We have collectors who want one watch that does everything and shows how it does it. I'd like you to design an openworked, hand-wound wristwatch head with a one-minute tourbillon, a stopwatch and a minute repeater, so the owner can watch the works and hear the time in the dark. We'd make about 20 a year.

Keep it wearable: at most 52 mm across with everything that sticks out at the sides, 54 mm from lug tip to lug tip, and 16.5 mm thick. It takes our 22 mm straps on straight 1.8 x 22 spring bars, with leather 1 mm thick at the loop. It should run 48 hours on a full wind and be adjustable to 10 seconds a day. The stopwatch has to cover half an hour, be good to a second, and ignore a reset while it's running. The chime must give the time on the hands at any minute, at about two blows a second whichever way up the wrist is. A half-hearted push must give silence, never a wrong count. People are rough: allow 40 N on the stopwatch controls and a 15 N thumb on whatever starts the chime, plus everyday knocks. Dust and sweat should stay out, but nobody will swim in it.

We're a small precision shop with the usual turning, milling, gear cutting, grinding, laser and press work, casting, heat treatment, engraving, enamelling and plating. Our finest gear hob is module 0.3. The watch trade suppliers can sell us stones, springs, crystals, seals, screws and hands.

# The design

**What the brief asks of the works**

Three mechanisms share one wrist-sized case, and all of them take their power from the mainspring or from the wearer's thumb. The hard loads come from fingers: 40 N on a pusher and 15 N on the chime's control. The springs inside add only a few newtons. The other hard limit is the gear hob. At module 0.3 an ordinary watch train grows too wide, and that shapes the layout.

**Stacking three mechanisms in 16.5 mm**

The chime and the stopwatch each need most of the plate's area, so they can't lie side by side. Both could go under the dial, but the stopwatch would then bury the hammers and racks that the owner wants to see. I put the chime under a clear sapphire dial and the stopwatch on the back, behind a second crystal.

From the back, the stopwatch takes 1.35 to 3.5 mm, the train bridge 0.8, the main plate 3.8 and the chime 3.0. Dial, hands and crystal bring the total to 14.95. The price is two long, thin arbors. The stopwatch hand's arbor runs through a 0.55 bore in the centre arbor, and the minute counter's through a tube at 3 o'clock.

**A train of small wheels**

The cage must turn 60 times for each turn of the minute hand. Two steps of 48/6 and 45/6 would do it, but at module 0.3 the first wheel is 14.4 mm across. It would cover the place of the strike arbor, 6.6 mm from the centre. Four steps, 20/6 x 18/6 x 18/6 x 14/7 = 60, need no wheel wider than 6.4 mm and leave room for windows in the plate.

The barrel has 48 teeth on an 8-leaf centre pinion, so it turns once in 6 hours. Its 380 x 0.12 mm spring gives about nine turns: 9 x 6 = 54 hours.

**The tourbillon**

An escape pinion rolling straight round a fixed wheel would need a 9:1 step. With six leaves that means 54 teeth, 16.2 mm across, in a recess of 13.3. I split the step with a planet wheel carried in the cage: 18/6 x 36/12 x 20 teeth x 2 = 360 beats a turn, or 3 Hz.

The balance has about 8.1 mg cm² and the hairspring 0.29 µN m per radian, so √(0.29e-6 / 8.1e-10) / 2π = 3.0 Hz. Three slit weights on the balance set the rate, with no regulator on the spring. Sprung shock settings carry the staff. The cage's upper pivot carries the small seconds hand.

**Starting, stopping and zeroing**

The cage's lower pivot drives the stopwatch through 20/16 x 48/60 = 1, so its hand turns once a minute. A column wheel with seven lobes moves half a lobe at each press. It lets a clutch lever in or lifts it out, and a brake holds the hand when stopped. A finger steps the 30-tooth counter once a minute. One hammer zeroes both hands on heart cams, and a spur on the clutch lever bars it while the stopwatch runs.

The clutch meshes sideways. The hand's wheel has 60 fine teeth, one second apart, so the hand can jump by up to half a second at the start. A clutch that engages along the arbor avoids this but stacks higher in the 2.15 mm available.

The start pusher bottoms on its collar after 1.25 mm. The ring of contact is 0.73 mm², so 40 N gives 40 / 0.73 = 55 MPa, and the case takes the load. The reset hammer reaches the hearts at 1.18, so its lever must bend through the last 0.07 before the collar helps.

**Counting the time in blows**

A slide on the case band swings a rack, which winds the strike arbor until a feeler meets the hour snail. Twelve o'clock takes 14.9 degrees, 5.6 mm of thumb travel. Quarter and minute racks drop onto their own snails. Let go, the arbor runs back and strikes up to 12 + 3 x 2 + 14 = 32 blows.

A catch holds both hammer trips clear of the teeth until the feeler presses the snail, so a short push should be silent. The feeler stops 0.35 of a tooth short of the next blow, which is only 0.06 mm at its tip. It is therefore a broad plate, up to 3 mm wide.

Pace comes from a 32-tooth wheel rocking an anchor. Two bobs poise the anchor, so that the wrist's position doesn't change the beat. A wrap spring lets the slide wind without dragging this train.

The gongs are 0.6 mm wire, 82 and 73 mm round the arc. As bars their pitch goes with 1/length², (82/73)² = 1.26, a major third. They hang free over a step in the plate, 0.25 mm apart.

**Case and strap**

The plate is 34.9 mm across and the band 43. The spring bars sit 22.9 mm from the centre, which leaves 1.2 mm for the strap once the case is relieved behind them. Rubber rings seal back, bezel, crown and pushers. At rest the slide covers its slot with a 0.04 gap but no seal; pushed home, it bares one end.

**Making twenty a year**

No piece justifies tooling.
- **Case:** stainless 316, turned; the lugs are milled out of the turned brim, and the slide from a block. Inside corners are round for the cutter.
- **Plate and bridges:** nickel silver, but steel in the tourbillon. The plate is turned, pocketed from both sides and jig-drilled; the bridges are cut from sheet.
- **Pinions and arbors:** mostly 420 steel, turned, hobbed and hardened, with room for the hob to run out.
- **Train wheels:** brass, cut from sheet and hobbed.
- **Levers, racks, snails and flat springs:** laser-cut from spring steel strip, so each has one thickness. Hubs and pins are separate turned pieces, pressed in.
- **Fine wheels under the dial:** module 0.15 is below our hob, so the laser cuts the teeth and the flanks are polished.

Jewels, pallet stones, shock settings, crystals, the pierced dial glass, mainspring, strike spring, hairspring, seals and screws are bought.

**Order of assembly**

Jewels, pins and posts go into the plate first. Barrel, strike arbor and both trains follow, then the bridge with seven screws. The cage is built apart and set in under its bridge. Winding and setting work, hammers, gongs, snails and racks go on the dial side, then the stopwatch on the back. The movement is cased; slide, pushers and stem follow. The dial keeps the quarter and minute racks on their post. Hands, bezel and back close the watch.

**Check against the brief**

- Size: met; 47 of 52 mm over slide and crown, 48.4 of 54 over the lugs, 14.95 of 16.5 thick.
- Strap: met; 22 mm gap, 1.2 mm behind the bar.
- 48 hours: the spring's turns last 54; whether the last of them still drive cage and stopwatch is to be tested.
- 10 seconds a day: to be tested.
- Stopwatch: half an hour met, reset barred while running. Good to a second is to be tested, since the start can use up half of it.
- Right time at any minute: missed. Without a surprise piece on the snails, the count may be wrong within about 6 seconds of a quarter and in the last 15 before the hour. The snails need a surprise piece that jumps at each quarter, and with the star at the hour; it may take some of the 16.5 - 14.95 = 1.55 mm of height still free. The model below lacks this, the rack's lock and the slot's seal, and can't be released without all three.
- Silence after a short push: not shown yet. With the chime at rest, the catch holds the trips 0.05 mm clear of the teeth, and the 0.03 to 0.04 mm play of each pivot must be reckoned against that; a push during the strike can still sound a wrong count. The rack must be locked against a second push until the strike is over, and the lock has to bear the 15 N thumb.
- Two blows a second: estimated at 0.44 to 0.58 s a blow, to be tested. So is how loud the gongs sound through the case.
- 40 N: met at the start pusher, with 55 MPa where soft 316 yields at about 205; at reset, the hammer passes part of it to the hearts, so to be tested. While the stopwatch runs, the clutch lever's spur stops the hammer long before the collar helps, and the levers take it all; their strength must be worked out first.
- 15 N thumb: to be tested, given the 0.06 mm margin.
- Knocks: to be tested.
- Dust and sweat: missed at the slide's slot; sealed elsewhere, by rings squeezed 17 to 20%. The slide must be lengthened to cover the slot all through its stroke, over a rubber lip round the slot, and must push the rack one way only and return by a spring of its own, so that the lip's drag can't slow or stall the strike. Whether the narrow strip of band above the slot has room for the lip must still be checked.

Other weak spots stay open. Six-leaf pinions have a contact ratio a little under 1; if a trial train doesn't drive evenly, they need more leaves. The winding pinion has to be stoned to run freely in the crown wheel. The strike spring has no margin if its train runs dry, so a stronger one must be worked out. The slide is light, an estimated 1.5 to 2.1 N, and must be tried against a rubbing sleeve. The laser-cut fine teeth and springs need finishing by hand.

design.py (build123d, millimetres) builds the pieces and their assembly, and ends with product, the parts list, where each made piece names the folder of its shop programs. Its other words: bodies: what moves as one, the first standing still; joins: how the copies of a body hold; joints: a tree, each at 0 in the pose drawn; after: joints that move first; holds_by: the pair that keeps a setting, or hand, or load; stops: copies that meet at the end of a range; loops: pins that close a linkage; couples: gears, screws, belts and cables; followers: pushed along until they touch; springs: their two ends; order: each copy with the way it comes from, and how far; show: about six seconds of the product at work; along: threaded on before the wire is fixed; planet: wheels on a carrier; pushed: stays until it is moved on; bends: pressed aside as the other moves; yearly: how many are made in a year; spec: the ratings, loads, sizes and flows of such a product; aside: pushed off its place meanwhile. Part 1 of 4:

FILE: design.py
"""Openworked wristwatch head: tourbillon, chronograph and minute repeater. It lies on its back, 12 o'clock toward +y."""
from contextlib import contextmanager
from math import acos, asin, atan2, cos, degrees, dist, pi, radians, sin, tan

from build123d import *
# Pallets, guard, snails, hooks, blades and the reset hammer are drawn to their working sizes; a watchmaker stones them to fit


# ---------------------------------------------------------------- plane geometry
def polar(r, angle, c=(0, 0)):
    return c[0] + r * cos(radians(angle)), c[1] + r * sin(radians(angle))


def bearing(a, b):
    return degrees(atan2(b[1] - a[1], b[0] - a[0]))


def swung(p, c, angle):
    return polar(dist(c, p), bearing(c, p) + angle, c)


def meet(a, ra, b, rb):
    """The point ra from a and rb from b, to the left of the way from a to b."""
    d = dist(a, b)
    return polar(ra, bearing(a, b) + degrees(acos((ra**2 + d**2 - rb**2) / (2 * ra * d))), a)


def at(p, z=0, angle=0):
    return Location((*p, z), angle)


# ---------------------------------------------------------------- gears: (teeth, profile shift, module)
MODULE, PRESSURE, BACKLASH = 0.3, radians(20), 0.02  # the finest hob; so the train has five arbors
FINE = 0.15
P6, P7, P8, STEM_PINION, CROWN_WHEEL = ((*g, MODULE) for g in ((6, 0.4), (7, 0.4), (8, 0.3), (10, 0), (15, 0)))
BARREL, CENTRE_WHEEL, W18, W14 = ((*g, MODULE) for g in ((48, -0.3), (20, -0.4), (18, -0.4), (14, -0.3)))  # 6 h a turn; 20/6 x 18/6 x 18/6 x 14/7 = 60
DRIVING_WHEEL, CLUTCH_WHEEL, COUNTER_IDLER, COUNTER_WHEEL, SECTOR = ((*g, MODULE) for g in ((20, 0), (16, 0), (14, 0), (30, 0), (40, -0.4)))
UPPER_CROWN, IDLER, RATCHET, SETTER_WHEEL, INTERMEDIATE, SETTING_WHEEL = ((count, 0, FINE) for count in (38, 36, 28, 14, 20, 48))
CANNON, MINUTE_WHEEL, P12, HOUR_WHEEL = (15, 0.3, FINE), (45, -0.3, FINE), (12, 0.3, FINE), (48, -0.3, FINE)  # 45/15 x 48/12 = 12
PLANET, QUARTER_PINION, QUARTER_SECTOR = (36, -0.3, FINE), (18, 0, FINE), (50, 0, FINE)


def tip(gear):
    return gear[2] * (gear[0] / 2 + gear[1] + (0.8 if gear[0] < 9 else 1))


def root(gear):
    return gear[2] * (gear[0] / 2 + gear[1] - 1.25)


def apart(a, b):
    return a[2] * ((a[0] + b[0]) / 2 + a[1] + b[1])


def mesh(gear, p, mate, q, angle=0):
    """How far the gear at p is turned to mesh with its mate at q, which is turned by angle."""
    line = bearing(q, p)
    return line + 180 + (180 - (angle - line) * mate[0]) / gear[0]


# ---------------------------------------------------------------- case
CASE_R, BORE_R, LEDGE_R, LIP_R = 21.5, 17.5, 16.45, 18.3
BEZEL_R, CRYSTAL_R, FLANGE_R, BACK_R, WINDOW_R = 20.1, 17.3, 16.8, 20.8, 15
Z_BACK, Z_BEZEL, Z_LIP, BEZEL_GAP, Z_CRYSTAL, CRYSTAL_T = 1.4, 11.3, 12, 0.4, 14.05, 0.9
LUG_GAP, LUG_TIP, BLANK_R, STEP_R, Z_STEP = 22, 24.2, 28, 20.3, 10.25
BAR_Y, BAR_Z, BAR_D, Z_STRAP = 22.9, 4.3, 1, 6  # holes for 1.8 x 22 spring bars, and a relief for a 1.2 thick strap behind each
LEAD_IN, LEAD_IN_ANGLE = 0.12, 20  # for the back's seal
BACK_SCREWS = [polar(19.2, a) for a in range(0, 360, 60)]
PUSHER_ANGLES, Z_PUSHER, COLLAR_D, SEAL_BORE, SEAL_D, SEAL_W = (30, -30), 4.1, 3, 2.25, 1.6, 0.55
PUSHER_FACE, COLLAR_END, SPRING_SEAT, SPRING_L, SPRING_D, SPRING_WIRE, PUSHER_SEAL = 16.3, 17.3, 18.1, 3.6, 2.2, 0.3, 22
Z_STEM, PULL, CROWN_X, CROWN_SEAL = 6.67, 0.8, 19, 19.6
CROWN_NECK, CROWN_TOP, COLLAR_TOP, ROD_D, CROWN_TAP, PUSHER_TAP, BACK_TAP = 21.8, 24.6, 22.8, 1.2, 2.5, 1.3, 2
BACK_CLEAR, BACK_SINK, BACK_SINK_DEPTH, TUBE_D = 1.1, 1.7, 0.55, 2.9
COLLAR_CONE, COLLAR_FLUTES, FLUTE_DEPTH = (2.15, 1.75), 28, 0.17
Z_SLIDE, SLIDE_H, Z_SLOT, SLOT_H, SLOT_Y, TONGUE_Y, TONGUE_T = 7.4, 2.75, 8.7, 1, (-1.52, 6.75), (-1.5, 1.3), 0.9
TONGUE_Z = Z_SLOT + (SLOT_H - TONGUE_T) / 2 - Z_SLIDE
GONG_RELIEF_R, GONG_RELIEF = 16.4, 0.2  # under the tongue, where the low gong passes

# ---------------------------------------------------------------- levels of the movement, from the back
PLATE_R, BRIDGE_R = 17.45, 16.35
PLAY, CLOSE, END, TIGHT = 0.04, 0.03, 0.03, 0.01  # on a diameter, and there where tilt matters; along an arbor; in a press fit
Z_COCK, Z_BRAKE, Z_COLUMN, Z_DISC, Z_COUNT, Z_LEVER = 1.35, 1.85, 1.88, 1.95, 2.3, 2.98  # chronograph
Z_BRIDGE, Z_PLATE, Z_CEILING, Z_FLOOR, Z_BARREL_CEILING, Z_REBATE, Z_DECK = 3.5, 4.3, 5.7, 6.3, 7.4, 7.8, 8.1
Z_TRAIN, Z_BARREL, Z_KEYLESS, Z_YOKE = (4.45, 4.9, 5.35), 4.87, 4.8, 7.5
Z_WIND, Z_UPPER_CROWN, Z_SET, Z_COVER, Z_HOUR, Z_WASHER, Z_DIAL, Z_SCALE = 8.12, 8.52, 8.82, 9.12, 10.4, 10.9, 11.1, 11.5
Z_GONG, Z_SECTOR, Z_TAIL, Z_RATCHET, Z_QUARTER_RATCHET, Z_QUARTER, Z_MINUTE = 8.4, 8.66, 9.06, 9.12, 9.35, 9.6, 9.83  # repeater
Z_STAR, Z_FEELER, Z_SNAIL, Z_RACK = 10.08, 10.36, 10.42, 10.76
Z_MINUTE_SNAIL, MINUTE_SNAIL_T, MINUTE_SNAIL_SEAT = 9.9, 0.15, 1.3  # on a shoulder of its own, clear over the quarter rack
Z_SMALL_HANDS, Z_HOUR_HAND, Z_MINUTE_HAND, Z_SWEEP_HAND = 12.15, 12.6, 13.1, 13.6
Z_LOWER, Z_CAGE_WHEEL, Z_ESCAPE, Z_MIDDLE, Z_BALANCE, Z_HAIRSPRING, Z_UPPER = 6.85, 7.25, 7.62, 7.95, 8.4, 8.9, 9.15
WHEEL_T, FRAME_T, SPRING_T, LEVER_T, HAND_T, LEAF_T, ESCAPE_T, YOKE_T = 0.25, 0.3, 0.4, 0.5, 0.2, 0.2, 0.25, 0.35
JEWEL_D, JEWEL_BORE, BIG_JEWEL_D, BIG_JEWEL_BORE, JEWEL_T = 0.7, 0.2, 1.2, 0.55, 0.3
PIVOT, WIRE, PIN_D, HUB_D, SCREW_D, CLEAR_D, SPIGOT_D, SLIT = 0.17, 0.5, 0.5, 0.9, 0.6, 0.65, 1.2, 0.18
PIN_SLIP, CANNON_BORE, Z_CANNON_SEAT, ARBOR_D, COLLET_D, HOOK_DEPTH = 0.55, 1.2, 9.5, 3, 1.9, 0.4
SEAT, HAND_SEAT, PIPE_BORE, PIPE_D, PIPE_FLANGE = 1, 0.4, 0.45, 0.8, 0.25  # bores of the train wheels, the small seconds and the fine hands' pipes

# ---------------------------------------------------------------- going train, winding and setting
O, CAGE, COUNTER = (0, 0), (0, -8.7), (6.75, 0)
BARREL_AT = polar(apart(BARREL, P8), 72)
THIRD = polar(apart(CENTRE_WHEEL, P6), -30)
FIFTH = polar(apart(W14, P7), -5, CAGE)
FOURTH = meet(THIRD, apart(W18, P6), FIFTH, apart(W18, P6))
IDLER_AT = meet(BARREL_AT, apart(RATCHET, IDLER), COUNTER, apart(IDLER, UPPER_CROWN))
SETTER, COVER_SCREW, CROWN_HUB, SETTER_HUB = (12.65, 0), (11.9, 2.4), 2.8, 1.1
INTERMEDIATE_AT = meet(SETTER, apart(SETTER_WHEEL, INTERMEDIATE), COUNTER, apart(INTERMEDIATE, SETTING_WHEEL))
MINUTE = meet(O, apart(MINUTE_WHEEL, CANNON), COUNTER, apart(MINUTE_WHEEL, SETTING_WHEEL))
CLICK, BEAK_ANGLE, CLICK_SPRING = (5.1, 10.1), 65, (9.5, 9.5)
BARREL_BORE, BARREL_SQUARE, MAINSPRING_R = 6.3, 1.25, 5.6
SKIRT_D, WAIST_D, WAIST, DENT_R = 1.45, 1.05, (8.35, 8.8), 0.3  # the cannon pinion's friction grip
BRIDGE_SCREWS = [(-13.5, -0.4), (-9.5, -4.5), (-7.9, -8.4), (-6.6, -5), (13.9, 3.6), (10.5, -9.8), (-10.3, 10)]
STEADY_PINS, CASE_SCREWS = [(-12.2, -6.1), (13.6, 5.1)], [polar(15.4, a) for a in range(8, 360, 72)]

# ---------------------------------------------------------------- stem and keyless work, along x
STEM_D, STEM_BORE, STEM_SQUARE, PILOT_BORE, PILOT_TIP, DETENT_D, RELIEF_D = 1.5, 1.55, 0.8, 0.8, 0.6, 1.3, 0.7
PILOT_X, SQUARE_X, SHOULDER_X, RIDGE_X, RELIEF_END, STEM_END = 7.85, 9.62, 11.3, 13.75, CROWN_X + 1.15, CROWN_X + 2.25  # its thread is S1 x 0.25
DETENT_GROOVES = (RIDGE_X - PULL - 0.1, RIDGE_X - PULL + 0.52), (RIDGE_X + 0.08, RIDGE_X + 0.7)
DOGS, DOG_D, DOG_H, DOG_RAMP, DOG_X, DOG_GAP = 12, 2.2, 0.33, 30, 9.27, 0.44  # the one-way (Breguet) teeth
PINION_W, RING_W, NECK_W, PINION_SLOTS = 0.43, 0.11, 0.58, ((8.29, 9.33), (10.3, 11.7))
RING_X = DOG_X + DOG_GAP + RING_W
DETENT, DETENT_PINS, DETENT_T, DETENT_SET = (5, -1.5), [(5.9, -2.4), (4.6, -0.4)], 0.6, 0.12
Z_DETENT = Z_STEM - DETENT_T / 2
YOKE, YOKE_PIN, YOKE_TIP = (11.5, 6.9), (11.85, 8.1), (RING_X - 0.1, 0.25)
SETTING_LEVER, LEVER_KNEE, LEVER_PIN, LEVER_SWING, LEVER_PIN_L = (11.2, -5.4), (11.7, -3), (RIDGE_X + 1.25, 0.3), 8.5, 0.8
LEVER_GROOVE, LEVER_OUT = (LEVER_PIN[0] - 0.275, LEVER_PIN[0] + 0.275), swung(LEVER_PIN, SETTING_LEVER, -LEVER_SWING)

# ---------------------------------------------------------------- tourbillon; places about the cage's axis, but for the bridge's feet
OPENING_R, RECESS_R, FIXED_HUB = 6.1, 6.65, 3.8
FEET = [(x, -10.1) for x in (-7.45, 7.45)]
PILLARS = [polar(5.4, 304 + a) for a in (116, -116, 0)]
RUNNER_AT = polar(apart(W18, P6), 101)  # the cage's planet wheel: 18/6 x 36/12 x 20 teeth x 2 = 360 beats a turn
ESCAPE = meet(O, 3.9, RUNNER_AT, apart(PLANET, P12))
ESCAPE_TEETH, ESCAPE_R, HALF_SPAN, FORK_L, FORK_SWING = 20, 2, 40.5, 2.05, 8
FORK = meet(O, 2.7, ESCAPE, ESCAPE_R / cos(radians(HALF_SPAN)))
FORK_LINE, ESCAPE_LINE = bearing(FORK, O), bearing(ESCAPE, FORK)
STONE_W, STONE_L, STONE_SLOPE, DRAW, LOCK = 0.25, 0.6, 0.21, 13, 3.3  # the fork unlocks LOCK degrees from its middle
STONES = [(polar(ESCAPE_R * tan(radians(HALF_SPAN)) + side * 0.1, way, FORK), way + side * 90 + DRAW)  # locking corner and way: entry, exit
          for side in (1, -1) for way in [ESCAPE_LINE + 180 + side * (90 - HALF_SPAN + LOCK)]]
IMPULSE, BANKING = polar(FORK_L, FORK_LINE, FORK), polar(1.3, ESCAPE_LINE, FORK)
IMPULSE_R, AMPLITUDE, SAFETY_R, GUARD_L, Z_GUARD = dist(O, IMPULSE), 280, 0.55, 2.14, 7.3
STAFF_PIVOT, STAFF_SHANK, SHOCK_D, SHOCK_T, SHOCK_SEAT, CAGE_PILLAR_D, CAGE_SPIGOT = 0.12, 0.35, 1.5, 0.6, 2.1, 1.1, 0.95
BALANCE_R, BALANCE_T, BALANCE_ARMS, IMPULSE_D, IMPULSE_HOLE, HAIRSPRING_R, STUD_ANGLE = 4.4, 0.4, (17, 137, 257), 0.39, 0.4, 2, 48
STUD, WEIGHTS = polar(HAIRSPRING_R + PIN_D / 2, STUD_ANGLE), [polar(3.6, a) for a in BALANCE_ARMS]

# ---------------------------------------------------------------- chronograph, on the back
CLUTCH = meet(CAGE, apart(DRIVING_WHEEL, CLUTCH_WHEEL), O, apart(DRIVING_WHEEL, CLUTCH_WHEEL))
CLUTCH_PIVOT, CLUTCH_SEAT, BLOCK = polar(-1.8, bearing(CAGE, CLUTCH), CAGE), 1.5, (-1.15, -5.1)
RUNNER_TEETH, DISC_TEETH, FINE_MODULE, FINE_TIP, RUNNER_T = 60, 48, 0.1, 0.12, 0.22  # 20/16 x 48/60 = 1
COUNT_IDLER = meet(O, 3.75, COUNTER, apart(COUNTER_IDLER, COUNTER_WHEEL))
COLUMN, COLUMNS, COLUMN_R, COLUMN_T, BEAK_WAY, TOOTH_FACE = (6.2, 8.2), 7, 3.35, 1, 160, -50
BEAK, COLUMN_PIN = polar(2.53, BEAK_WAY, COLUMN), polar(1, 0, COLUMN)
START_PIVOT, RESET_PIVOT, RESET_SWING = (3.55, 12.8), (14.3, -2.9), 14
HEART_NOTCH, HEART_POINT, HEART_FLAT, HEART_WAY, HEART_SEAT = 0.62, 2, 0.66, 124, 0.6
START_TAIL, RESET_TAIL = (polar(PUSHER_FACE - 0.6, a) for a in PUSHER_ANGLES)
STROKE, RESET_STROKE = 1.25, 1.18  # the reset hammer meets the hearts before its pusher bottoms
COLUMN_JUMPER, JUMPER_PIN, COUNTER_JUMPER, COCK_SCREWS = (-3, 11.1), (-3.6, 9.9), (6.2, -11.2), [(-4.6, 0.3), (12.9, 1.5)]
BRAKE, BRAKE_PIN, BRAKE_SWING, BRAKE_T = COCK_SCREWS[0], (-7.6, -2), 2.1, 0.6
START_KNOB, RESET_KNOB, KNOB_R, BLADE_L, BLADE_W = (1, 13.3), (13.15, -5.3), 0.35, 8.5, 0.2
LEVER_SPRINGS = [(polar(-BLADE_L, way, polar(side * (r + BLADE_W / 2 - bent), way + 90, knob)), way) for knob, r, way, side, bent in (
    (RESET_KNOB, KNOB_R, 62, 1, 0.2), (CLUTCH, 0.85, -54, -1, 0.3), (BRAKE_PIN, PIN_D / 2, 53, -1, 0.35))]  # each is set into its knob
BLADE_PIN = (1.3, 0)
BLADE_PINS = [polar(BLADE_PIN[0], way, foot) for foot, way in LEVER_SPRINGS]
START_BLADE_END = polar(KNOB_R + 0.25 - 0.22, 105, START_KNOB)  # 0.5 wide, set 0.22 into its knob
START_SPRING = polar(-9.7, 15, START_BLADE_END)
START_SPRING_PIN = polar(1.7, -75, START_SPRING)
COUNT_IDLER_TURN = bearing(COUNT_IDLER, O) - 7.6
COUNTER_TURN = mesh(COUNTER_WHEEL, COUNTER, COUNTER_IDLER, COUNT_IDLER, COUNT_IDLER_TURN)

# ---------------------------------------------------------------- repeater
# The slide winds the strike arbor until the hour feeler meets its snail; the quarter and minute racks follow until they meet theirs.
# Running back, the arbor strikes the hours; then the winding rack gathers the quarter rack, and that the minute rack: 12 + 3 x 2 + 14 blows at 12:59.
RACK, STAR, CATCH, RACK_SPRING = (-8.6, -1.2), (-1.9, 7.8), (-0.8, 9.85), (-8.6, -6.3)
STRIKE = polar(apart(SECTOR, P6), 56.5, RACK)
QUARTER = polar(apart(QUARTER_SECTOR, QUARTER_PINION), -88, STRIKE)  # the post of the quarter and minute racks
RACK_RATIO, QUARTER_RATIO = SECTOR[0] / P6[0], QUARTER_SECTOR[0] / QUARTER_PINION[0]
STRIKE_LEAD, BLOW, SPARE = 16, 5.75, 0.65  # the arbor's degrees after the last blow, and from blow to blow; how far, in blows, a feeler stops behind a tooth
MINUTE_BLOWS, QUARTER_BLOWS, HOUR_BLOWS = ([STRIKE_LEAD + BLOW * (first + k) for k in range(count)] for first, count in ((0, 14), (14.5, 6), (21, 12)))
MINUTE_FALL = [(MINUTE_BLOWS[0] + BLOW * (m - 1 + SPARE)) / QUARTER_RATIO for m in range(15)]
QUARTER_FALL = [(QUARTER_BLOWS[0] + BLOW * (2 * q - 1 + SPARE)) / QUARTER_RATIO for q in range(4)]
RACK_TURN = [(blow + BLOW * SPARE) / RACK_RATIO for blow in HOUR_BLOWS]
STRIKE_R, TEETH_R, TOOTH_DEPTH, BITE, TRIP_ARM, TRIP_SLANT, TRIP_T, LOW_WAY, HIGH_WAY = 3.2, 7.5, 0.28, 0.11, 2, 36, 0.45, 135, 95
DRAG, LIFT, KNUCKLE_R, GONG_GAP = BITE / tan(radians(TRIP_SLANT)), 7, 0.25, 0.08  # a tooth drags a trip so far; the catch holds the hammers at LIFT
HAMMER = polar(TRIP_ARM, LOW_WAY + TRIP_SLANT, polar(STRIKE_R - BITE, LOW_WAY, STRIKE))
HIGH_HAMMER = polar(TRIP_ARM, HIGH_WAY - TRIP_SLANT, polar(TEETH_R - BITE, HIGH_WAY, QUARTER))
LOW_SPUR, HIGH_ELBOW, CATCH_PIN, STAR_SHANK = polar(1.35, 50, HAMMER), (-4.5, 10.8), (-9.4, 5.4), 1.1
HIGH_HEEL, HAMMER_KEEPER, RESET_FINGER = (-2.9, 11.45), (-2.35, 12.95), polar(2.6, 168, STRIKE)
STAR_R, STAR_POST_D, STAR_SEAT, STAR_FOOT, STAR_HOLE, CATCH_SWING = 2.3, 0.8, 1.2, 0.88, 1.05, 4.2
STAR_PRESSED, STAR_WAY, DRIVER_LEAD = swung(STAR, CATCH, CATCH_SWING), bearing(STAR, MINUTE) - 4, 4.5
FEELER_R = 0.05  # each feeler: its pivot, and its tip at rest
HOUR_FEELER = RACK, polar(dist(RACK, STAR_PRESSED), bearing(RACK, STAR_PRESSED) + RACK_TURN[-1] + 4.5, RACK)
QUARTER_FEELER = QUARTER, polar(3.5, bearing(QUARTER, O) + QUARTER_FALL[-1] + 13, QUARTER)
MINUTE_FEELER = QUARTER, polar(4.1, bearing(QUARTER, O) + MINUTE_FALL[-1] + 13.5, QUARTER)
RACK_PIN, FEELER_PIN, RACK_STOP, RACK_STUD = (-6.9, -0.8), (-8.5, 1), (-9.55, -7.6), (-6.4, 5.3)
SPOKE_WAY, HEEL_R, HEEL_OFF, HUB_SEAT, RACK_PIPE_L, QUARTER_POST_D = 155, 1.15, 0.45, 1.35, Z_DIAL - END - Z_MINUTE, 0.7
GATHERING_PIN, DRIVE_PIN = polar(5.45, 38, RACK), polar(2.8, SPOKE_WAY - 10.4, QUARTER)
RACK_BLADE_WAY = bearing(RACK_SPRING, QUARTER) - degrees(asin(0.95 / dist(RACK_SPRING, QUARTER)))
RACK_BLADE_END = polar(dist(RACK_SPRING, QUARTER), RACK_BLADE_WAY, RACK_SPRING)
SLIDE_TIP, SLIDE_SCREW = polar(8.3, 169, RACK), polar(BORE_R - 0.55 - END, 183.1)
GOVERNOR_2 = (-10.74, 6.17)  # the governor lies behind the plate
GOVERNOR_1, GOVERNOR_3 = meet(GOVERNOR_2, apart(W18, P6), STRIKE, apart(W18, P6)), polar(apart(W18, P6), 278, GOVERNOR_2)
GOVERNOR_R, GOVERNOR_ROOT, GOVERNOR_TEETH, ANCHOR_WAY = 2.4, 1.95, 32, -75
PALLETS = (-26, -25, 2.38), (29, 25.5, 2.4)  # about the governor wheel: the way to a pallet's knee, and the way and radius of its tip
ANCHOR = polar(3.1, ANCHOR_WAY, GOVERNOR_3)
ANCHOR_BOBS, ANCHOR_BOW = [polar(4.87, -22.8, ANCHOR), polar(5.5, 157, ANCHOR)], (-12.3, 0.3)
STRIKE_HUB, Z_WRAP, RACK_POST_D, STRIKE_SPRING_R = 1.35, (5.25, 6, 6.75), 1.2, 2.4
STRIKE_PIN = polar(STRIKE_SPRING_R + PIN_D / 2, 180, STRIKE)
HAMMER_SPRING, LOW_SPRING, BUFFER, STAR_JUMPER = (5.3, 11.9), (-11.2, 7.3), (-6.7, 9.9), (-6.6, 11.8)
HAMMER_SPRING_PIN, LOW_SPRING_PIN, BUFFER_PIN = (3.9, 11.83), (-12.2, 4.8), (-7.85, 10.45)
BUFFER_W, BUFFER_SET = 0.1, 0.025

REBATE_R, GONG_D, GONG_LEAD, GONG_FOOT, GONG_FOOT_T = 15.15, 0.6, 1.3, (111, 133), 1.2
LOW_GONG, HIGH_GONG = (15.9, GONG_FOOT[1], 295), (16.75, GONG_FOOT[0], -250)  # radius, from, round: a third apart; under the scale
GONG_SCREWS = [polar(16.3, a) for a in (119, 125)]

# ---------------------------------------------------------------- display
DIAL_R, SCALE_R, TRACK_R, SECONDS_R, COUNTER_R = 16.95, 14.5, 15.6, 7, 3.85
DIAL_FEET, DIAL_SUPPORTS, FOOT_D, FOOT_TAP = [(-13.3, -2.3), (12.3, 4.4)], [(7.8, -12.2), (3.2, 14.15)], 0.8, 1.2
HOUR_SEAT, HOUR_T = 1.7, 0.35  # wheel and hand on the hour pipe
HOURS, MINUTES, SECONDS = 10, 8, 54
HOUR_TURN, SNAIL_TURN = -30 * (HOURS + MINUTES / 60), -6 * (MINUTES + 0.5)
TICK_W, TICK_DEPTH, SCALE_T = 0.15, 0.3, 0.5


# ---------------------------------------------------------------- features
def contour(*points):
    """A face inside the points; a pair (through, to) stands for an arc."""
    edges, here = [], points[0]
    for p in (*points[1:], points[0]):
        if isinstance(p[0], tuple):
            edges.append(Edge.make_three_point_arc(here, *p))
            here = p[1]
        elif dist(here, p) > 1e-6:
            edges.append(Edge.make_line(here, p))
            here = p
    face = Face(Wire(edges))
    return face if face.normal_at().Z > 0 else -face


def discs(d, *places, mode=Mode.ADD):
    with Locations(*places or [O]):
        Circle(d / 2, mode=mode)


def holes(d, *places):
    discs(d, *places, mode=Mode.SUBTRACT)


def bar(*knots, mode=Mode.ADD):
    """A tapering arm with round ends through the knots (x, y, half width)."""
    for (*a, ra), (*b, rb) in zip(knots, knots[1:]):
        way, side = bearing(a, b), degrees(acos((ra - rb) / dist(a, b)))
        add(contour(polar(ra, way + side, a), (polar(-ra, way, a), polar(ra, way - side, a)),
                    polar(rb, way - side, b), (polar(rb, way, b), polar(rb, way + side, b))), mode=mode)


def blade(width, *points, mode=Mode.ADD):
    """A curved strip through three points."""
    SlotArc(Wire(Edge.make_three_point_arc(*points)), width, mode=mode)


def sector(r0, r1, a0, a1, c=O):
    mid = (a0 + a1) / 2
    return contour(polar(r0, a0, c), polar(r1, a0, c), (polar(r1, mid, c), polar(r1, a1, c)), polar(r0, a1, c), (polar(r0, mid, c), polar(r0, a0, c)))


def star(count, *tooth, turn=0):
    """The points (radius, angle) of one tooth, repeated all round."""
    return contour(*[polar(r, turn + a + 360 * k / count) for k in range(count) for r, a in tooth])


def teeth(gear):
    """Involute teeth, the first one on +x."""
    count, shift, module = gear
    pitch = module * count / 2
    base = pitch * cos(PRESSURE)
    low, high = max(base, root(gear)), tip(gear)

    def flank(r, side, k):
        roll = acos(min(1, base / r))
        half = (module * (pi / 2 + 2 * shift * tan(PRESSURE)) - BACKLASH) / (2 * pitch) + tan(PRESSURE) - PRESSURE - tan(roll) + roll
        return polar(r, 360 * k / count + side * degrees(half))

    return contour(*[p for k in range(count) for p in (
        flank(root(gear), -1, k), flank(low, -1, k), (flank((low + high) / 2, -1, k), flank(high, -1, k)),
        flank(high, 1, k), (flank((low + high) / 2, 1, k), flank(low, 1, k)), flank(root(gear), 1, k))])


def crossings(hub, rim, spokes, width):
    """Opens a wheel between hub and rim."""
    for k in range(spokes):
        a, b = 360 * k / spokes, 360 * (k + 1) / spokes
        i, o = (degrees(asin(width / 2 / r)) for r in (hub, rim))
        add(contour(polar(hub, a + i), polar(rim, a + o), (polar(rim, (a + b) / 2), polar(rim, b - o)),
                    polar(hub, b - i), (polar(hub, (a + b) / 2), polar(hub, a + i))), mode=Mode.SUBTRACT)


@contextmanager
def layer(z0, z1, mode=Mode.ADD, origin=O):
    """What is sketched inside is extruded from z0 to z1."""
    with BuildSketch(Plane((-origin[0], -origin[1], z0))) as sketch:
        yield
    extrude(sketch.sketch.moved(Location()), amount=z1 - z0, dir=(0, 0, 1), mode=mode)


@contextmanager
def sheet(t, origin=O):
    """A flat piece, sketched in the dial's coordinates; its own origin lies at origin."""
    with BuildPart() as p, layer(0, t, origin=origin):
        yield p


def steps(z, *lengths, mode=Mode.ADD):
    """Cylinders on the z axis, from z on: (diameter, up to)."""
    for d, top in lengths:
        add(Solid.make_cylinder(d / 2, top - z, Plane.XY.offset(z)), mode=mode)
        z = top


def turned(z, *lengths, bore=0, gear=None, face=None):
    """A stepped arbor; gear: its teeth, over the heights in face."""
    with BuildPart() as p:
        steps(z, *lengths)
        if gear:
            with layer(*face):
                add(teeth(gear))
        if bore:
            steps(-2, (bore, Z_CRYSTAL), mode=Mode.SUBTRACT)
    return p.part


def revolved(*points):
    """A turned form from its profile (r, z)."""
    revolve(Plane.XZ * contour(*points), Axis.Z)


def wheel(gear, t, bore, spokes=0):
    with sheet(t) as p:
        add(teeth(gear))
        holes(bore)
        if spokes:
            crossings(bore / 2 + 0.45, root(gear) - 0.4, spokes, 0.35 if gear[2] == MODULE else 0.3)
    return p.part


def radial(angle, z, r=0):
    """From a piece's own z axis to a radius of the case."""
    return at(O, z, angle) * Location((r, 0, 0), (0, 90, 0))


def make_middle_blank():
    """The middle as turned, with the lugs' swept top. The ledge stands proud of the train bridge, so the case screws bite on it."""
    with BuildPart() as p:
        revolved((BORE_R, Z_BACK + LEAD_IN / tan(radians(LEAD_IN_ANGLE))), (BORE_R + LEAD_IN, Z_BACK), (BACK_R, Z_BACK),
                 (22.4, 2.6), (BLANK_R, 2.6), (BLANK_R, 4.2), ((24.6, 8.1), (BEZEL_R + 0.1, Z_BEZEL)),
                 (LIP_R + 3 * TIGHT, Z_BEZEL), (LIP_R + 3 * TIGHT, Z_LIP), (BORE_R, Z_LIP), (BORE_R, Z_PLATE), (LEDGE_R, Z_PLATE),
                 (LEDGE_R, Z_BRIDGE - END), (BORE_R, Z_BRIDGE - END))
    return p.part


def middle_plan(r=CASE_R, corner=1.05):
    with BuildSketch() as s:
        Circle(r)
        add(contour((LUG_GAP / 2, 13), (15.1, 13), ((14.45, 19), (13.75, 23)), ((13, 23.85), (11.9, LUG_TIP)), (LUG_GAP / 2, LUG_TIP)))
        mirror(about=Plane.XZ)
        mirror(about=Plane.YZ)
        fillet([v for v in s.vertices() if abs(dist(O, (v.X, v.Y)) - r) < 0.01 and abs(v.Y) > 10], corner)
    return s.face()


def step_plan():
    """The band is stepped down, and the lugs run in to the bezel."""
    return middle_plan(STEP_R, 0.55)


def strap_reliefs():
    return [Pos(0, side * (BACK_R + 0.5)) * Face.make_rect(LUG_GAP / 2 + 1, 1) for side in (1, -1)]


def tapped(d, pitch, depth):
    """A blind tapped hole that enters at z = 0, with its core drilled on."""
    with BuildPart() as p:
        steps(0, (d, depth), (d - pitch, depth + 2 * pitch))
    return p.part


def make_middle():
    with BuildPart() as p:
        add(make_middle_blank())
        with layer(0, Z_LIP, Mode.INTERSECT):
            add(middle_plan())
        with layer(Z_STEP, Z_LIP, Mode.SUBTRACT):
            Circle(BLANK_R)
            add(step_plan(), mode=Mode.SUBTRACT)
        with layer(0, Z_STRAP, Mode.SUBTRACT):
            add(strap_reliefs())
        bores = [(radial(a, Z_PUSHER), COLLAR_D) for a in PUSHER_ANGLES] + [(radial(0, Z_STEM), TUBE_D)]
        for place, d in bores:
            add(place * Solid.make_cylinder(d / 2, CASE_R + 1), mode=Mode.SUBTRACT)
        for y in (-BAR_Y, BAR_Y):
            add(Location((0, y, BAR_Z), (0, 90, 0)) * Cylinder(BAR_D / 2, 2 * CASE_R, mode=Mode.PRIVATE), mode=Mode.SUBTRACT)
        with BuildSketch(Plane.YZ), Locations((sum(SLOT_Y) / 2, Z_SLOT + SLOT_H / 2)):  # for the slide's tongue
            SlotCenterToCenter(SLOT_Y[1] - SLOT_Y[0], SLOT_H)
        extrude(amount=-CASE_R, mode=Mode.SUBTRACT)
        with Locations([at(q, Z_BACK) for q in BACK_SCREWS]):
            add(tapped(1, 0.25, BACK_TAP), mode=Mode.SUBTRACT)
    return p.part


def make_bezel():
    seat, top = CRYSTAL_R + 0.02, Z_CRYSTAL + CRYSTAL_T - 0.2
    with BuildPart() as p:
        revolved((LIP_R, Z_BEZEL), (BEZEL_R, Z_BEZEL), (BEZEL_R, 11.9), ((19.25, 13.55), (17.7, top)), (seat, top), (seat, Z_CRYSTAL),
                 (FLANGE_R, Z_CRYSTAL), (FLANGE_R, Z_LIP + BEZEL_GAP), (LIP_R, Z_LIP + BEZEL_GAP))
    return p.part


def make_back():
    spigot, seat = BORE_R - PLAY / 2, WINDOW_R + 0.02
    with BuildPart() as p:
        revolved((seat, 0), (20.3, 0), (BACK_R, 0.5), (BACK_R, Z_BACK), (spigot, Z_BACK), (spigot, 1.5), (17, 1.5), (17, 2.25), (spigot, 2.25),
                 (spigot, 2.55), (16.45, 2.55), (16.45, Z_BACK), (14.4, Z_BACK), (14.4, 1), (seat, 1))
        with Locations(Location((0, 0, 0), (180, 0, 0))), Locations(*BACK_SCREWS):
            CounterBoreHole(BACK_CLEAR / 2, BACK_SINK / 2, BACK_SINK_DEPTH)
    return p.part


CROWN_FLUTES = [polar(2.8, 22.5 * (k + 0.5)) for k in range(16)]


def make_crown():
    """z is the distance from the middle of the watch. Its boss runs in the tube."""
    boss, seal = SEAL_BORE / 2 - PLAY / 2, SEAL_D / 2
    with BuildPart() as p:
        revolved((0, CROWN_X), (boss, CROWN_X), (boss, CROWN_SEAL), (seal, CROWN_SEAL), (seal, CROWN_SEAL + SEAL_W), (boss, CROWN_SEAL + SEAL_W), (boss, 21.55),
                 (2.1, 21.55), (2.1, 21.9), (2.35, 21.9), ((2.65, 22.9), (2.35, 23.9)), (1.9, 23.9), (1.9, 24.2), ((1.1, 24.5), (0, CROWN_TOP)))
        with layer(CROWN_NECK, CROWN_TOP, Mode.SUBTRACT):
            discs(1, *CROWN_FLUTES)
        with Locations((0, 0, CROWN_X)):
            add(tapped(1, 0.25, CROWN_TAP), mode=Mode.SUBTRACT)
    return p.part


def make_crown_tube():
    with BuildPart() as p:
        steps(BORE_R + 0.1, (TUBE_D + 2 * TIGHT, CASE_R - 0.06))
        steps(BORE_R, (SEAL_BORE, CASE_R), mode=Mode.SUBTRACT)
    return p.part


def collar_blank():
    with BuildPart() as p:
        revolved((ROD_D / 2, COLLAR_END), (COLLAR_D / 2 + TIGHT, COLLAR_END), (COLLAR_D / 2 + TIGHT, CASE_R), (COLLAR_CONE[0], CASE_R), (COLLAR_CONE[1], COLLAR_TOP),
                 (SEAL_BORE / 2, COLLAR_TOP), (SEAL_BORE / 2, SPRING_SEAT), (ROD_D / 2, SPRING_SEAT))
    return p.part


def make_pusher_collar():
    """A cone with fine V flutes."""
    floor, w = COLLAR_CONE[0] - FLUTE_DEPTH, FLUTE_DEPTH + 0.04
    flute = Solid.extrude(Pos(0, 0, CASE_R) * contour((floor, 0), (floor + w, -w), (floor + w, w)), (COLLAR_CONE[1] - COLLAR_CONE[0], 0, COLLAR_TOP - CASE_R))
    with BuildPart() as p:
        add(collar_blank())
        with PolarLocations(0, COLLAR_FLUTES):
            add(flute, mode=Mode.SUBTRACT)
    return p.part


def make_pusher():
    """The step on its rod meets the collar's floor after STROKE."""
    head, seal, rod, under = SEAL_BORE / 2 - PLAY / 2, SEAL_D / 2, (ROD_D - PLAY) / 2, SPRING_SEAT + SPRING_L
    with BuildPart() as p:
        revolved((0, COLLAR_END), (rod, COLLAR_END), (rod, SPRING_SEAT + STROKE), (0.77, SPRING_SEAT + STROKE), (0.77, under), (head, under),
                 (head, PUSHER_SEAL), (seal, PUSHER_SEAL), (seal, PUSHER_SEAL + SEAL_W), (head, PUSHER_SEAL + SEAL_W), (head, 23.5), ((0.75, 23.9), (0, 24.1)))
        with Locations((0, 0, COLLAR_END)):
            add(tapped(SCREW_D, 0.15, PUSHER_TAP), mode=Mode.SUBTRACT)
    return p.part


def make_pusher_spring():
    """2.4 N at rest, 6 N at the end of the stroke."""
    return turned(0, (SPRING_D, SPRING_L), bore=SPRING_D - 2 * SPRING_WIRE)


def make_slide():
    """At rest it covers its slot; as on other repeaters there is no seal. Its tongue holds the winding lever's tip, and a screw's head keeps it in."""
    band, notch = CASE_R + PLAY, bearing(O, SLIDE_TIP)
    with BuildPart() as p:
        with layer(0, SLIDE_H):
            add(contour(polar(band, 160), polar(22, 162), (polar(22.2, 178), polar(22.4, 191.5)), polar(22, 195), polar(band, 195.5),
                        (polar(band, 180), polar(band, 160))))
        with layer(TONGUE_Z, TONGUE_Z + TONGUE_T):
            add(sector(15.1, 21.8, 170, 200) & contour((-23, TONGUE_Y[1]), (-23, TONGUE_Y[0]), (0, TONGUE_Y[0]), (0, TONGUE_Y[1])))
            bar((*polar(14, notch), 0.52), (*polar(16.8, notch), 0.52), mode=Mode.SUBTRACT)
            holes(SCREW_D, SLIDE_SCREW)
        steps(TONGUE_Z, (2 * GONG_RELIEF_R, TONGUE_Z + GONG_RELIEF), mode=Mode.SUBTRACT)
    return p.part


# ---------------------------------------------------------------- dial and hands
def ticks(c, r0, r1, angles, bold=False):
    """bold: every fifth second's tick is twice as wide."""
    for a in angles:
        with Locations(at(polar((r0 + r1) / 2, a, c), SCALE_T, a)):
            Box(r1 - r0, TICK_W * (1 + (bold and a % 30 == 0)), 2 * TICK_DEPTH, mode=Mode.SUBTRACT)


def bridge_gap():
    """Room for the ends of the tourbillon bridge."""
    for foot in FEET:
        bar((*CAGE, 1), (*foot, 1.25), mode=Mode.SUBTRACT)


def make_dial():
    with sheet(Z_SCALE - Z_DIAL) as p:
        Circle(DIAL_R)
        holes(2 * OPENING_R, CAGE)
        bridge_gap()
        holes(2.4)
        holes(0.9, COUNTER)
        holes(CLEAR_D, *DIAL_FEET)
    return p.part


def make_dial_support():  # under the scale
    return turned(Z_DECK - 0.7, (FOOT_D + TIGHT, Z_DECK), (1.2, Z_DIAL))


def make_dial_foot():
    with BuildPart() as p:
        add(make_dial_support())
        with Locations(Location((0, 0, Z_DIAL), (180, 0, 0))):
            add(tapped(SCREW_D, 0.15, FOOT_TAP), mode=Mode.SUBTRACT)
    return p.part


def make_scale():
    """The minute track, and the lower part of the seconds track where the two run together."""
    with BuildPart() as p:
        with layer(0, SCALE_T):
            Circle(DIAL_R)
            holes(2 * SCALE_R)
            add(sector(OPENING_R, SECONDS_R, 191, 349, CAGE))
            holes(2 * OPENING_R, CAGE)
            bridge_gap()
        ticks(O, SCALE_R + 0.1, 16.6, [a for a in range(0, 360, 6) if abs(a - 270) > 20])
        ticks(O, TRACK_R + 0.2, 16.6, range(252, 290, 6))
        ticks(O, TRACK_R, 16.6, [a * 1.5 for a in range(240) if a % 4 and abs(a * 1.5 - 270) > 24])  # quarter seconds for the beam's width
        ticks(CAGE, OPENING_R + 0.15, SECONDS_R - 0.2, range(204, 337, 6), bold=True)
    return p.part


def make_seconds_track():
    with BuildPart() as p:
        with layer(0, SCALE_T):
            add(sector(OPENING_R, SECONDS_R, 0, 180))
        ticks(O, OPENING_R + 0.15, SECONDS_R - 0.15, range(6, 175, 6), bold=True)
    return p.part


def make_counter_disc():
    with BuildPart() as p:
        with layer(0, SCALE_T):
            Circle(COUNTER_R)
            holes(1.3)
        ticks(O, 3.25, COUNTER_R - 0.15, [a for a in range(6, 360, 12) if a % 60 != 30])
        ticks(O, 2.3, COUNTER_R - 0.15, range(30, 360, 60))
    return p.part


def hand(boss, bore, length, belly, tail=None, slit=False, t=HAND_T):
    """A leaf hand that points to +y; belly: (where it is widest, half that width)."""
    with sheet(t) as p:
        add(contour((0.14, 0), ((belly[1], belly[0]), (0.05, length)), (-0.05, length), ((-belly[1], belly[0]), (-0.14, 0))))
        discs(boss)
        if tail:
            bar((0, 0, 0.14), (0, -tail[0], 0.12))
            discs(tail[1], (0, -tail[0]))
        holes(bore)
        if slit:
            bar((0.3 - boss / 2, 0, SLIT / 2), (boss, 0, SLIT / 2), mode=Mode.SUBTRACT)
    return p.part


def make_hour_hand():
    return hand(2.8, HOUR_SEAT, 9.3, (4, 0.27), t=HOUR_T)


def make_minute_hand():
    return hand(2.1, SEAT, 12.9, (6, 0.28))


def make_sweep_hand():
    return hand(1.8, PIPE_D, 15.4, (7, 0.12), tail=(4.9, 1.25))


def make_counter_hand():
    return hand(1.4, PIPE_D, 3.3, (1.6, 0.22), tail=(1.2, 0.4))


def make_seconds_hand():
    """Its slit boss goes on with 1 N, which the cage bears"""
    return hand(1.3, HAND_SEAT, 6.1, (2.4, 0.2), tail=(1.9, 0.35), slit=True)


def make_hand_pipe():
    return turned(-PIPE_FLANGE, (1.1, 0), (PIPE_D + TIGHT, HAND_T), bore=PIPE_BORE)


TRAIN_JEWELS = [THIRD, FOURTH, FIFTH, GOVERNOR_1, GOVERNOR_2, GOVERNOR_3, ANCHOR]
PLATE_THREADS = {SCREW_D: [IDLER_AT, CLICK, CLICK_SPRING, DETENT, YOKE, HAMMER, HAMMER_KEEPER, HAMMER_SPRING, LOW_SPRING, BUFFER, CATCH, *GONG_SCREWS]}
PLATE_HOLES = {JEWEL_D: TRAIN_JEWELS, PIN_D: [*STEADY_PINS, *DETENT_PINS, YOKE_PIN, RACK_STOP, HAMMER_SPRING_PIN, LOW_SPRING_PIN, BUFFER_PIN],
               SCREW_D: [MINUTE, SETTER, HIGH_HAMMER], FOOT_D: [*DIAL_FEET, *DIAL_SUPPORTS], HUB_D: [*BRIDGE_SCREWS, SETTING_LEVER],
               STAR_HOLE: [swung(STAR, CATCH, CATCH_SWING / 2)], SEAT: [RACK, QUARTER], SPIGOT_D: [*FEET, STAR_JUMPER, RACK_SPRING, COVER_SCREW, STRIKE],
               1.4: [O, COUNTER], 1.8: [BARREL_AT], FIXED_HUB: [CAGE]}
BRIDGE_THREADS = {SCREW_D: [COLUMN, START_PIVOT, RESET_PIVOT, CLUTCH_PIVOT, COUNT_IDLER, COLUMN_JUMPER, START_SPRING, *[q for q, _ in LEVER_SPRINGS]],
                  0.8: [*BRIDGE_SCREWS, *CASE_SCREWS]}

WINDOWS = [  # corners, which the cutter rounds
    [(-12.4, -1.3), (-10.6, -1.3), (-10.5, 1.2), (-11.2, 1.9), (-11.1, 3.9), (-12.2, 3.5), (-13.3, 1.6), (-12.4, 0.4)],
    [(-13, -3.4), (-11.7, -2.2), (-10.2, -2.2), (-10.7, -5), (-12.3, -5)],
    [(-12.8, -7.3), (-10.4, -6.1), (-10.4, -10)],
    [(-9.4, 0.7), (-5.5, 0.5), (-5.7, 2.8), (-6.6, 4.6), (-5.9, 6.3), (-7.9, 6.1), (-9.9, 5.7), (-10.2, 3.8), (-9.2, 3.3)],
    [(-3.5, -1.4), (-1.5, -0.9), (-1.5, 1.1), (0, 1.7), (0.3, 3.5), (0.3, 5.4), (1.2, 6.4), (0.9, 8.9), (-0.6, 8.6), (-0.9, 6.6), (-3, 6.7), (-4.9, 7.6),
     (-4.8, 6.3), (-3.1, 5.4), (-3.2, 3.4), (-4.7, 2.8), (-4.6, 0.9), (-3.4, 0.3)],
    [(1.5, -0.9), (3.3, -0.7), (5, 1.4), (7.2, 1.7), (6.8, 4.2), (5.4, 4.8), (5.4, 6.3), (3.9, 6.7), (2.4, 6.2), (2.4, 3.6), (1.3, 2.6)],
    [(8.1, 2.9), (10.4, 2.8), (10.6, 5.9), (10.5, 8.2), (8.7, 8.3), (8.2, 9.7), (6.6, 9), (4.5, 8.8), (4.6, 7.5), (7.9, 6.7)],
    [(5.2, -3.5), (9.3, -3.5), (9.3, -8.6), (7.3, -8.6), (6.7, -5.9)],
    [(-4.9, 9.6), (-3.2, 9.5), (-2.9, 10.8), (0.2, 10.9), (0.6, 9.6), (3.7, 9.5), (3.7, 10.9), (2.5, 11.3), (2.3, 12.6), (0.3, 14.2), (-1.3, 14.2), (-1.4, 11.9),
     (-3.3, 11.9), (-3.6, 13.4), (-5.4, 11.4)],
    [(-10.6, 8.1), (-7.4, 7.9), (-7.7, 9.6), (-9, 9.7)],
    [(-7.5, -3.9), (-7.5, -1.4), (-5.7, -1.4), (-4.6, -2.4), (-5.8, -3.9)]]
BRIDGE_WINDOWS = [[(-1.8, 4.9), (0.9, 5.2), (1.3, 9.3), (2.4, 11.6), (0.8, 13.6), (-1.6, 13.8)], [(2.9, 1.3), (8, 1.4), (8, 5), (7.2, 6.8), (4.2, 6.8), (2.6, 5.2)],
                  [(4, 9.3), (7.6, 9.6), (8, 7), (9, 6), (9.2, 10.4), (5.3, 14), (4.6, 11.6)]]
GRAIN_BALL, GRAIN_DEPTH, GRAIN_PITCH, CORNER_R = 3, 0.1, 0.9, 0.52  # the circular graining of the rim, as rows of overlapping spots
GRAIN_ROWS = ((14.4, -60, 240), (13.6, -59, 86), (13.6, 112, 239), (12.8, -58, -19), (12.8, 12, 80), (12.8, 120, 158), (12.8, 204, 238), (12, -56, -29), (12, 24, 80),
              (12, 226, 236), (11.2, -52, -33), (11.2, 26, 34), (11.2, 54, 62), (10.4, 96, 112))
GRAINS = [q for r, first, last in GRAIN_ROWS for step in [degrees(GRAIN_PITCH / r)] for q in [polar(r, first + step * k) for k in range(int((last - first) / step) + 1)]
          if all(dist(q, h) > (1.2 if h in BRIDGE_SCREWS else d / 2 + 0.55) for d, hs in (*PLATE_HOLES.items(), *PLATE_THREADS.items()) for h in hs)]


def opening(corners):
    face = contour(*corners)
    return face.fillet_2d(CORNER_R, face.vertices())


def make_plate_blank():
    """The gongs ring free over its rebate."""
    return turned(Z_PLATE, (2 * PLATE_R, Z_REBATE), (2 * REBATE_R, Z_DECK))


def make_main_plate():
    with BuildPart() as p:
        add(make_plate_blank())
        with layer(Z_PLATE, Z_DECK, Mode.SUBTRACT):
            for window in WINDOWS:
                add(opening(window))
            for d, places in (*PLATE_HOLES.items(), *PLATE_THREADS.items()):
                discs(d, *places)
        with layer(Z_PLATE, Z_CEILING, Mode.SUBTRACT):  # the trains, and the pushers' screws
            discs(2 * tip(CENTRE_WHEEL) + 0.4)
            discs(2 * tip(W18) + 0.4, THIRD, FOURTH, FIFTH, CAGE, STRIKE, GOVERNOR_1, GOVERNOR_2, GOVERNOR_3)
            bar((*GOVERNOR_3, 2), (*ANCHOR, 1.9), (*ANCHOR_BOBS[0], 2.3))
            bar((*ANCHOR, 1.3), (*ANCHOR_BOW, 1), (*ANCHOR_BOBS[1], 2.2))
            for a in PUSHER_ANGLES:
                bar((*polar(16, a), 1.8), (*polar(PLATE_R, a), 1.8))
        with layer(Z_PLATE, Z_BARREL_CEILING, Mode.SUBTRACT):
            discs(2 * tip(BARREL) + 0.3, BARREL_AT)
            discs(3.6)
            discs(2.2, STRIKE)
        with layer(Z_FLOOR, Z_DECK, Mode.SUBTRACT):
            discs(2 * RECESS_R, CAGE)
        with layer(Z_PLATE, Z_FLOOR, Mode.SUBTRACT):  # openwork under the cage
            for r, *span in ((2.9, 55, 205), (2.9, 220, 335), (4.2, 330, 384)):
                add(sector(r, 6, *span, CAGE))
        with layer(Z_DETENT, Z_DECK, Mode.SUBTRACT):
            bar((*DETENT_PINS[1], 0.75), (*DETENT, 0.8), (*DETENT_PINS[0], 0.75), (11.8, -2.6, 0.7), (RIDGE_X + 0.3, -1.5, 0.8), (RIDGE_X + 0.3, -0.6, 0.75),
                (*LEVER_PIN, 0.7), (*LEVER_OUT, 0.55))
        with layer(Z_YOKE, Z_DECK, Mode.SUBTRACT):  # the wall at LEVER_OUT ends the crown's pull
            bar((*YOKE_PIN, 0.7), (*YOKE, 0.85), (11.1, 5, 0.55), (10.4, 1.5, 0.6), (10.1, 1, 0.6))
            bar((10.6, -1.5, 0.7), (10.4, -5.5, 0.55), (*SETTING_LEVER, 0.85), (11.5, -3.1, 0.95), (14.9, -1.7, 0.95), (*LEVER_OUT, 0.55), (*LEVER_PIN, 0.7), (14.6, -1.3, 0.55))
        with layer(Z_KEYLESS, Z_DECK, Mode.SUBTRACT):  # floor and walls hold both pinions in line for the stem
            for x0, x1 in PINION_SLOTS:
                with Locations(((x0 + x1) / 2, 0)):
                    RectangleRounded(x1 - x0, 4.7, 0.51)
            with Locations((RING_X, 0)):
                Rectangle(2, DOG_D + 0.1)
        with Locations([(*q, Z_DECK + GRAIN_BALL / 2 - GRAIN_DEPTH) for q in GRAINS]):
            Sphere(GRAIN_BALL / 2, arc_size2=-60, align=None, mode=Mode.SUBTRACT)
        add(radial(0, Z_STEM) * turned(PILOT_X - 0.05, (PILOT_BORE, SHOULDER_X), (STEM_BORE, CASE_R)), mode=Mode.SUBTRACT)
    return p.part


def make_train_bridge():
    with sheet(Z_PLATE - Z_BRIDGE) as p:
        Circle(BRIDGE_R)
        for a in PUSHER_ANGLES:
            bar((*polar(16.3, a), 1.8), (*polar(PLATE_R, a), 1.8), mode=Mode.SUBTRACT)
        for window in BRIDGE_WINDOWS:
            add(opening(window), mode=Mode.SUBTRACT)
        holes(JEWEL_D, *TRAIN_JEWELS)
        holes(BIG_JEWEL_D, CAGE, COUNTER)
        holes(SPIGOT_D, O, *COCK_SCREWS, COUNTER_JUMPER)
        holes(SEAT, BARREL_AT, STRIKE)
        holes(PIN_D, STRIKE_PIN, START_SPRING_PIN, JUMPER_PIN, *BLADE_PINS)
        holes(1.4, SETTING_LEVER)  # the way to the stem's release screw
        holes(PIN_SLIP, *STEADY_PINS)
        for d, places in BRIDGE_THREADS.items():
            holes(d, *places)
    return p.part


def pillar(*lengths):
    """It stands on z = 0, its spigot pressed into a plate, and is tapped through."""
    return turned(-0.7, (SPIGOT_D + TIGHT, 0), *lengths, bore=SCREW_D)


def make_pin(length=1.2):
    return turned(0, (PIN_D + TIGHT, length))


def make_long_pin():
    return make_pin(2)


def make_short_pin():
    return make_pin(0.6)


def make_lever_pin():
    return make_pin(LEVER_PIN_L)


def make_drive_pin():
    return make_pin(0.42)


def make_rack_pin():
    return make_pin(Z_RACK + WHEEL_T - Z_SECTOR)


def make_stop_pin():
    return make_pin(3)


def make_tourbillon_pillar():
    """Its upper spigot places the bridge."""
    return pillar((1.9, Z_DIAL - Z_DECK), (SPIGOT_D - 2 * TIGHT, Z_DIAL - Z_DECK + SPRING_T))


def make_spring_pillar():
    return pillar((1.6, Z_STAR + END - Z_DECK))


def make_rack_spring_pillar():
    return pillar((1.6, Z_QUARTER - Z_DECK))


def make_cover_pillar():
    return pillar((1.5, Z_COVER - Z_DECK))


def make_chronograph_pillar():
    """The brake turns on the neck of one of them."""
    return pillar((1.6, Z_BRIDGE - Z_BRAKE - BRAKE_T - END), (SPIGOT_D - PLAY, Z_BRIDGE - Z_COCK - LEVER_T))


def make_jumper_pillar():
    return pillar((1.6, Z_BRIDGE - Z_COUNT - 0.2))


# ---------------------------------------------------------------- barrel and going train
def spiral(t, h, bore, outer, turns, hook=False):
    """A flat coil that runs clockwise from its collet out to an eye on +x; hook: a tongue for the arbor's hole."""
    inner, halves = bore / 2 + t * 1.5, 2 * turns
    x = [(-1) ** k * (inner + (outer - t / 2 - inner) * k / halves) for k in range(halves + 1)]

    def arcs(side):
        ends = [v + side * t / 2 * (-1) ** k for k, v in enumerate(x)]
        return [((a, 0), ((a + b) / 2, (b - a) / 2), (b, 0)) for a, b in zip(ends, ends[1:])]

    with BuildPart() as p:
        with layer(0, h):
            add(contour(arcs(1)[0][0], *[a[1:] for a in arcs(1)], arcs(-1)[-1][2], *[a[1::-1] for a in arcs(-1)[::-1]]))
            discs(bore + 2.8 * t)
            discs(PIN_D + 1.6 * t, (outer + PIN_D / 2, 0))
            holes(bore)
            holes(PIN_D, (outer + PIN_D / 2, 0))
        if hook:
            add(radial(0, h / 2, bore / 2 - 0.3) * Solid.make_cylinder(0.22, 0.3 + t))
    return p.part


Z_SPRING, MAINSPRING_H, BARREL_TOP, LID_T, DRUM_T = Z_BARREL + 0.3, 1.65, Z_BARREL_CEILING - 0.18, 0.25, 0.35
BARREL_PIN = polar(MAINSPRING_R + PIN_D / 2, 0)


def make_mainspring():
    """Nine turns, 54 hours, 9 N mm when full."""
    return spiral(0.12, MAINSPRING_H, ARBOR_D, MAINSPRING_R, 17, hook=True)


def hook_hole(z, d):
    add(radial(0, z, d / 2 - HOOK_DEPTH) * Solid.make_cylinder(PIN_D / 2, 1), mode=Mode.SUBTRACT)
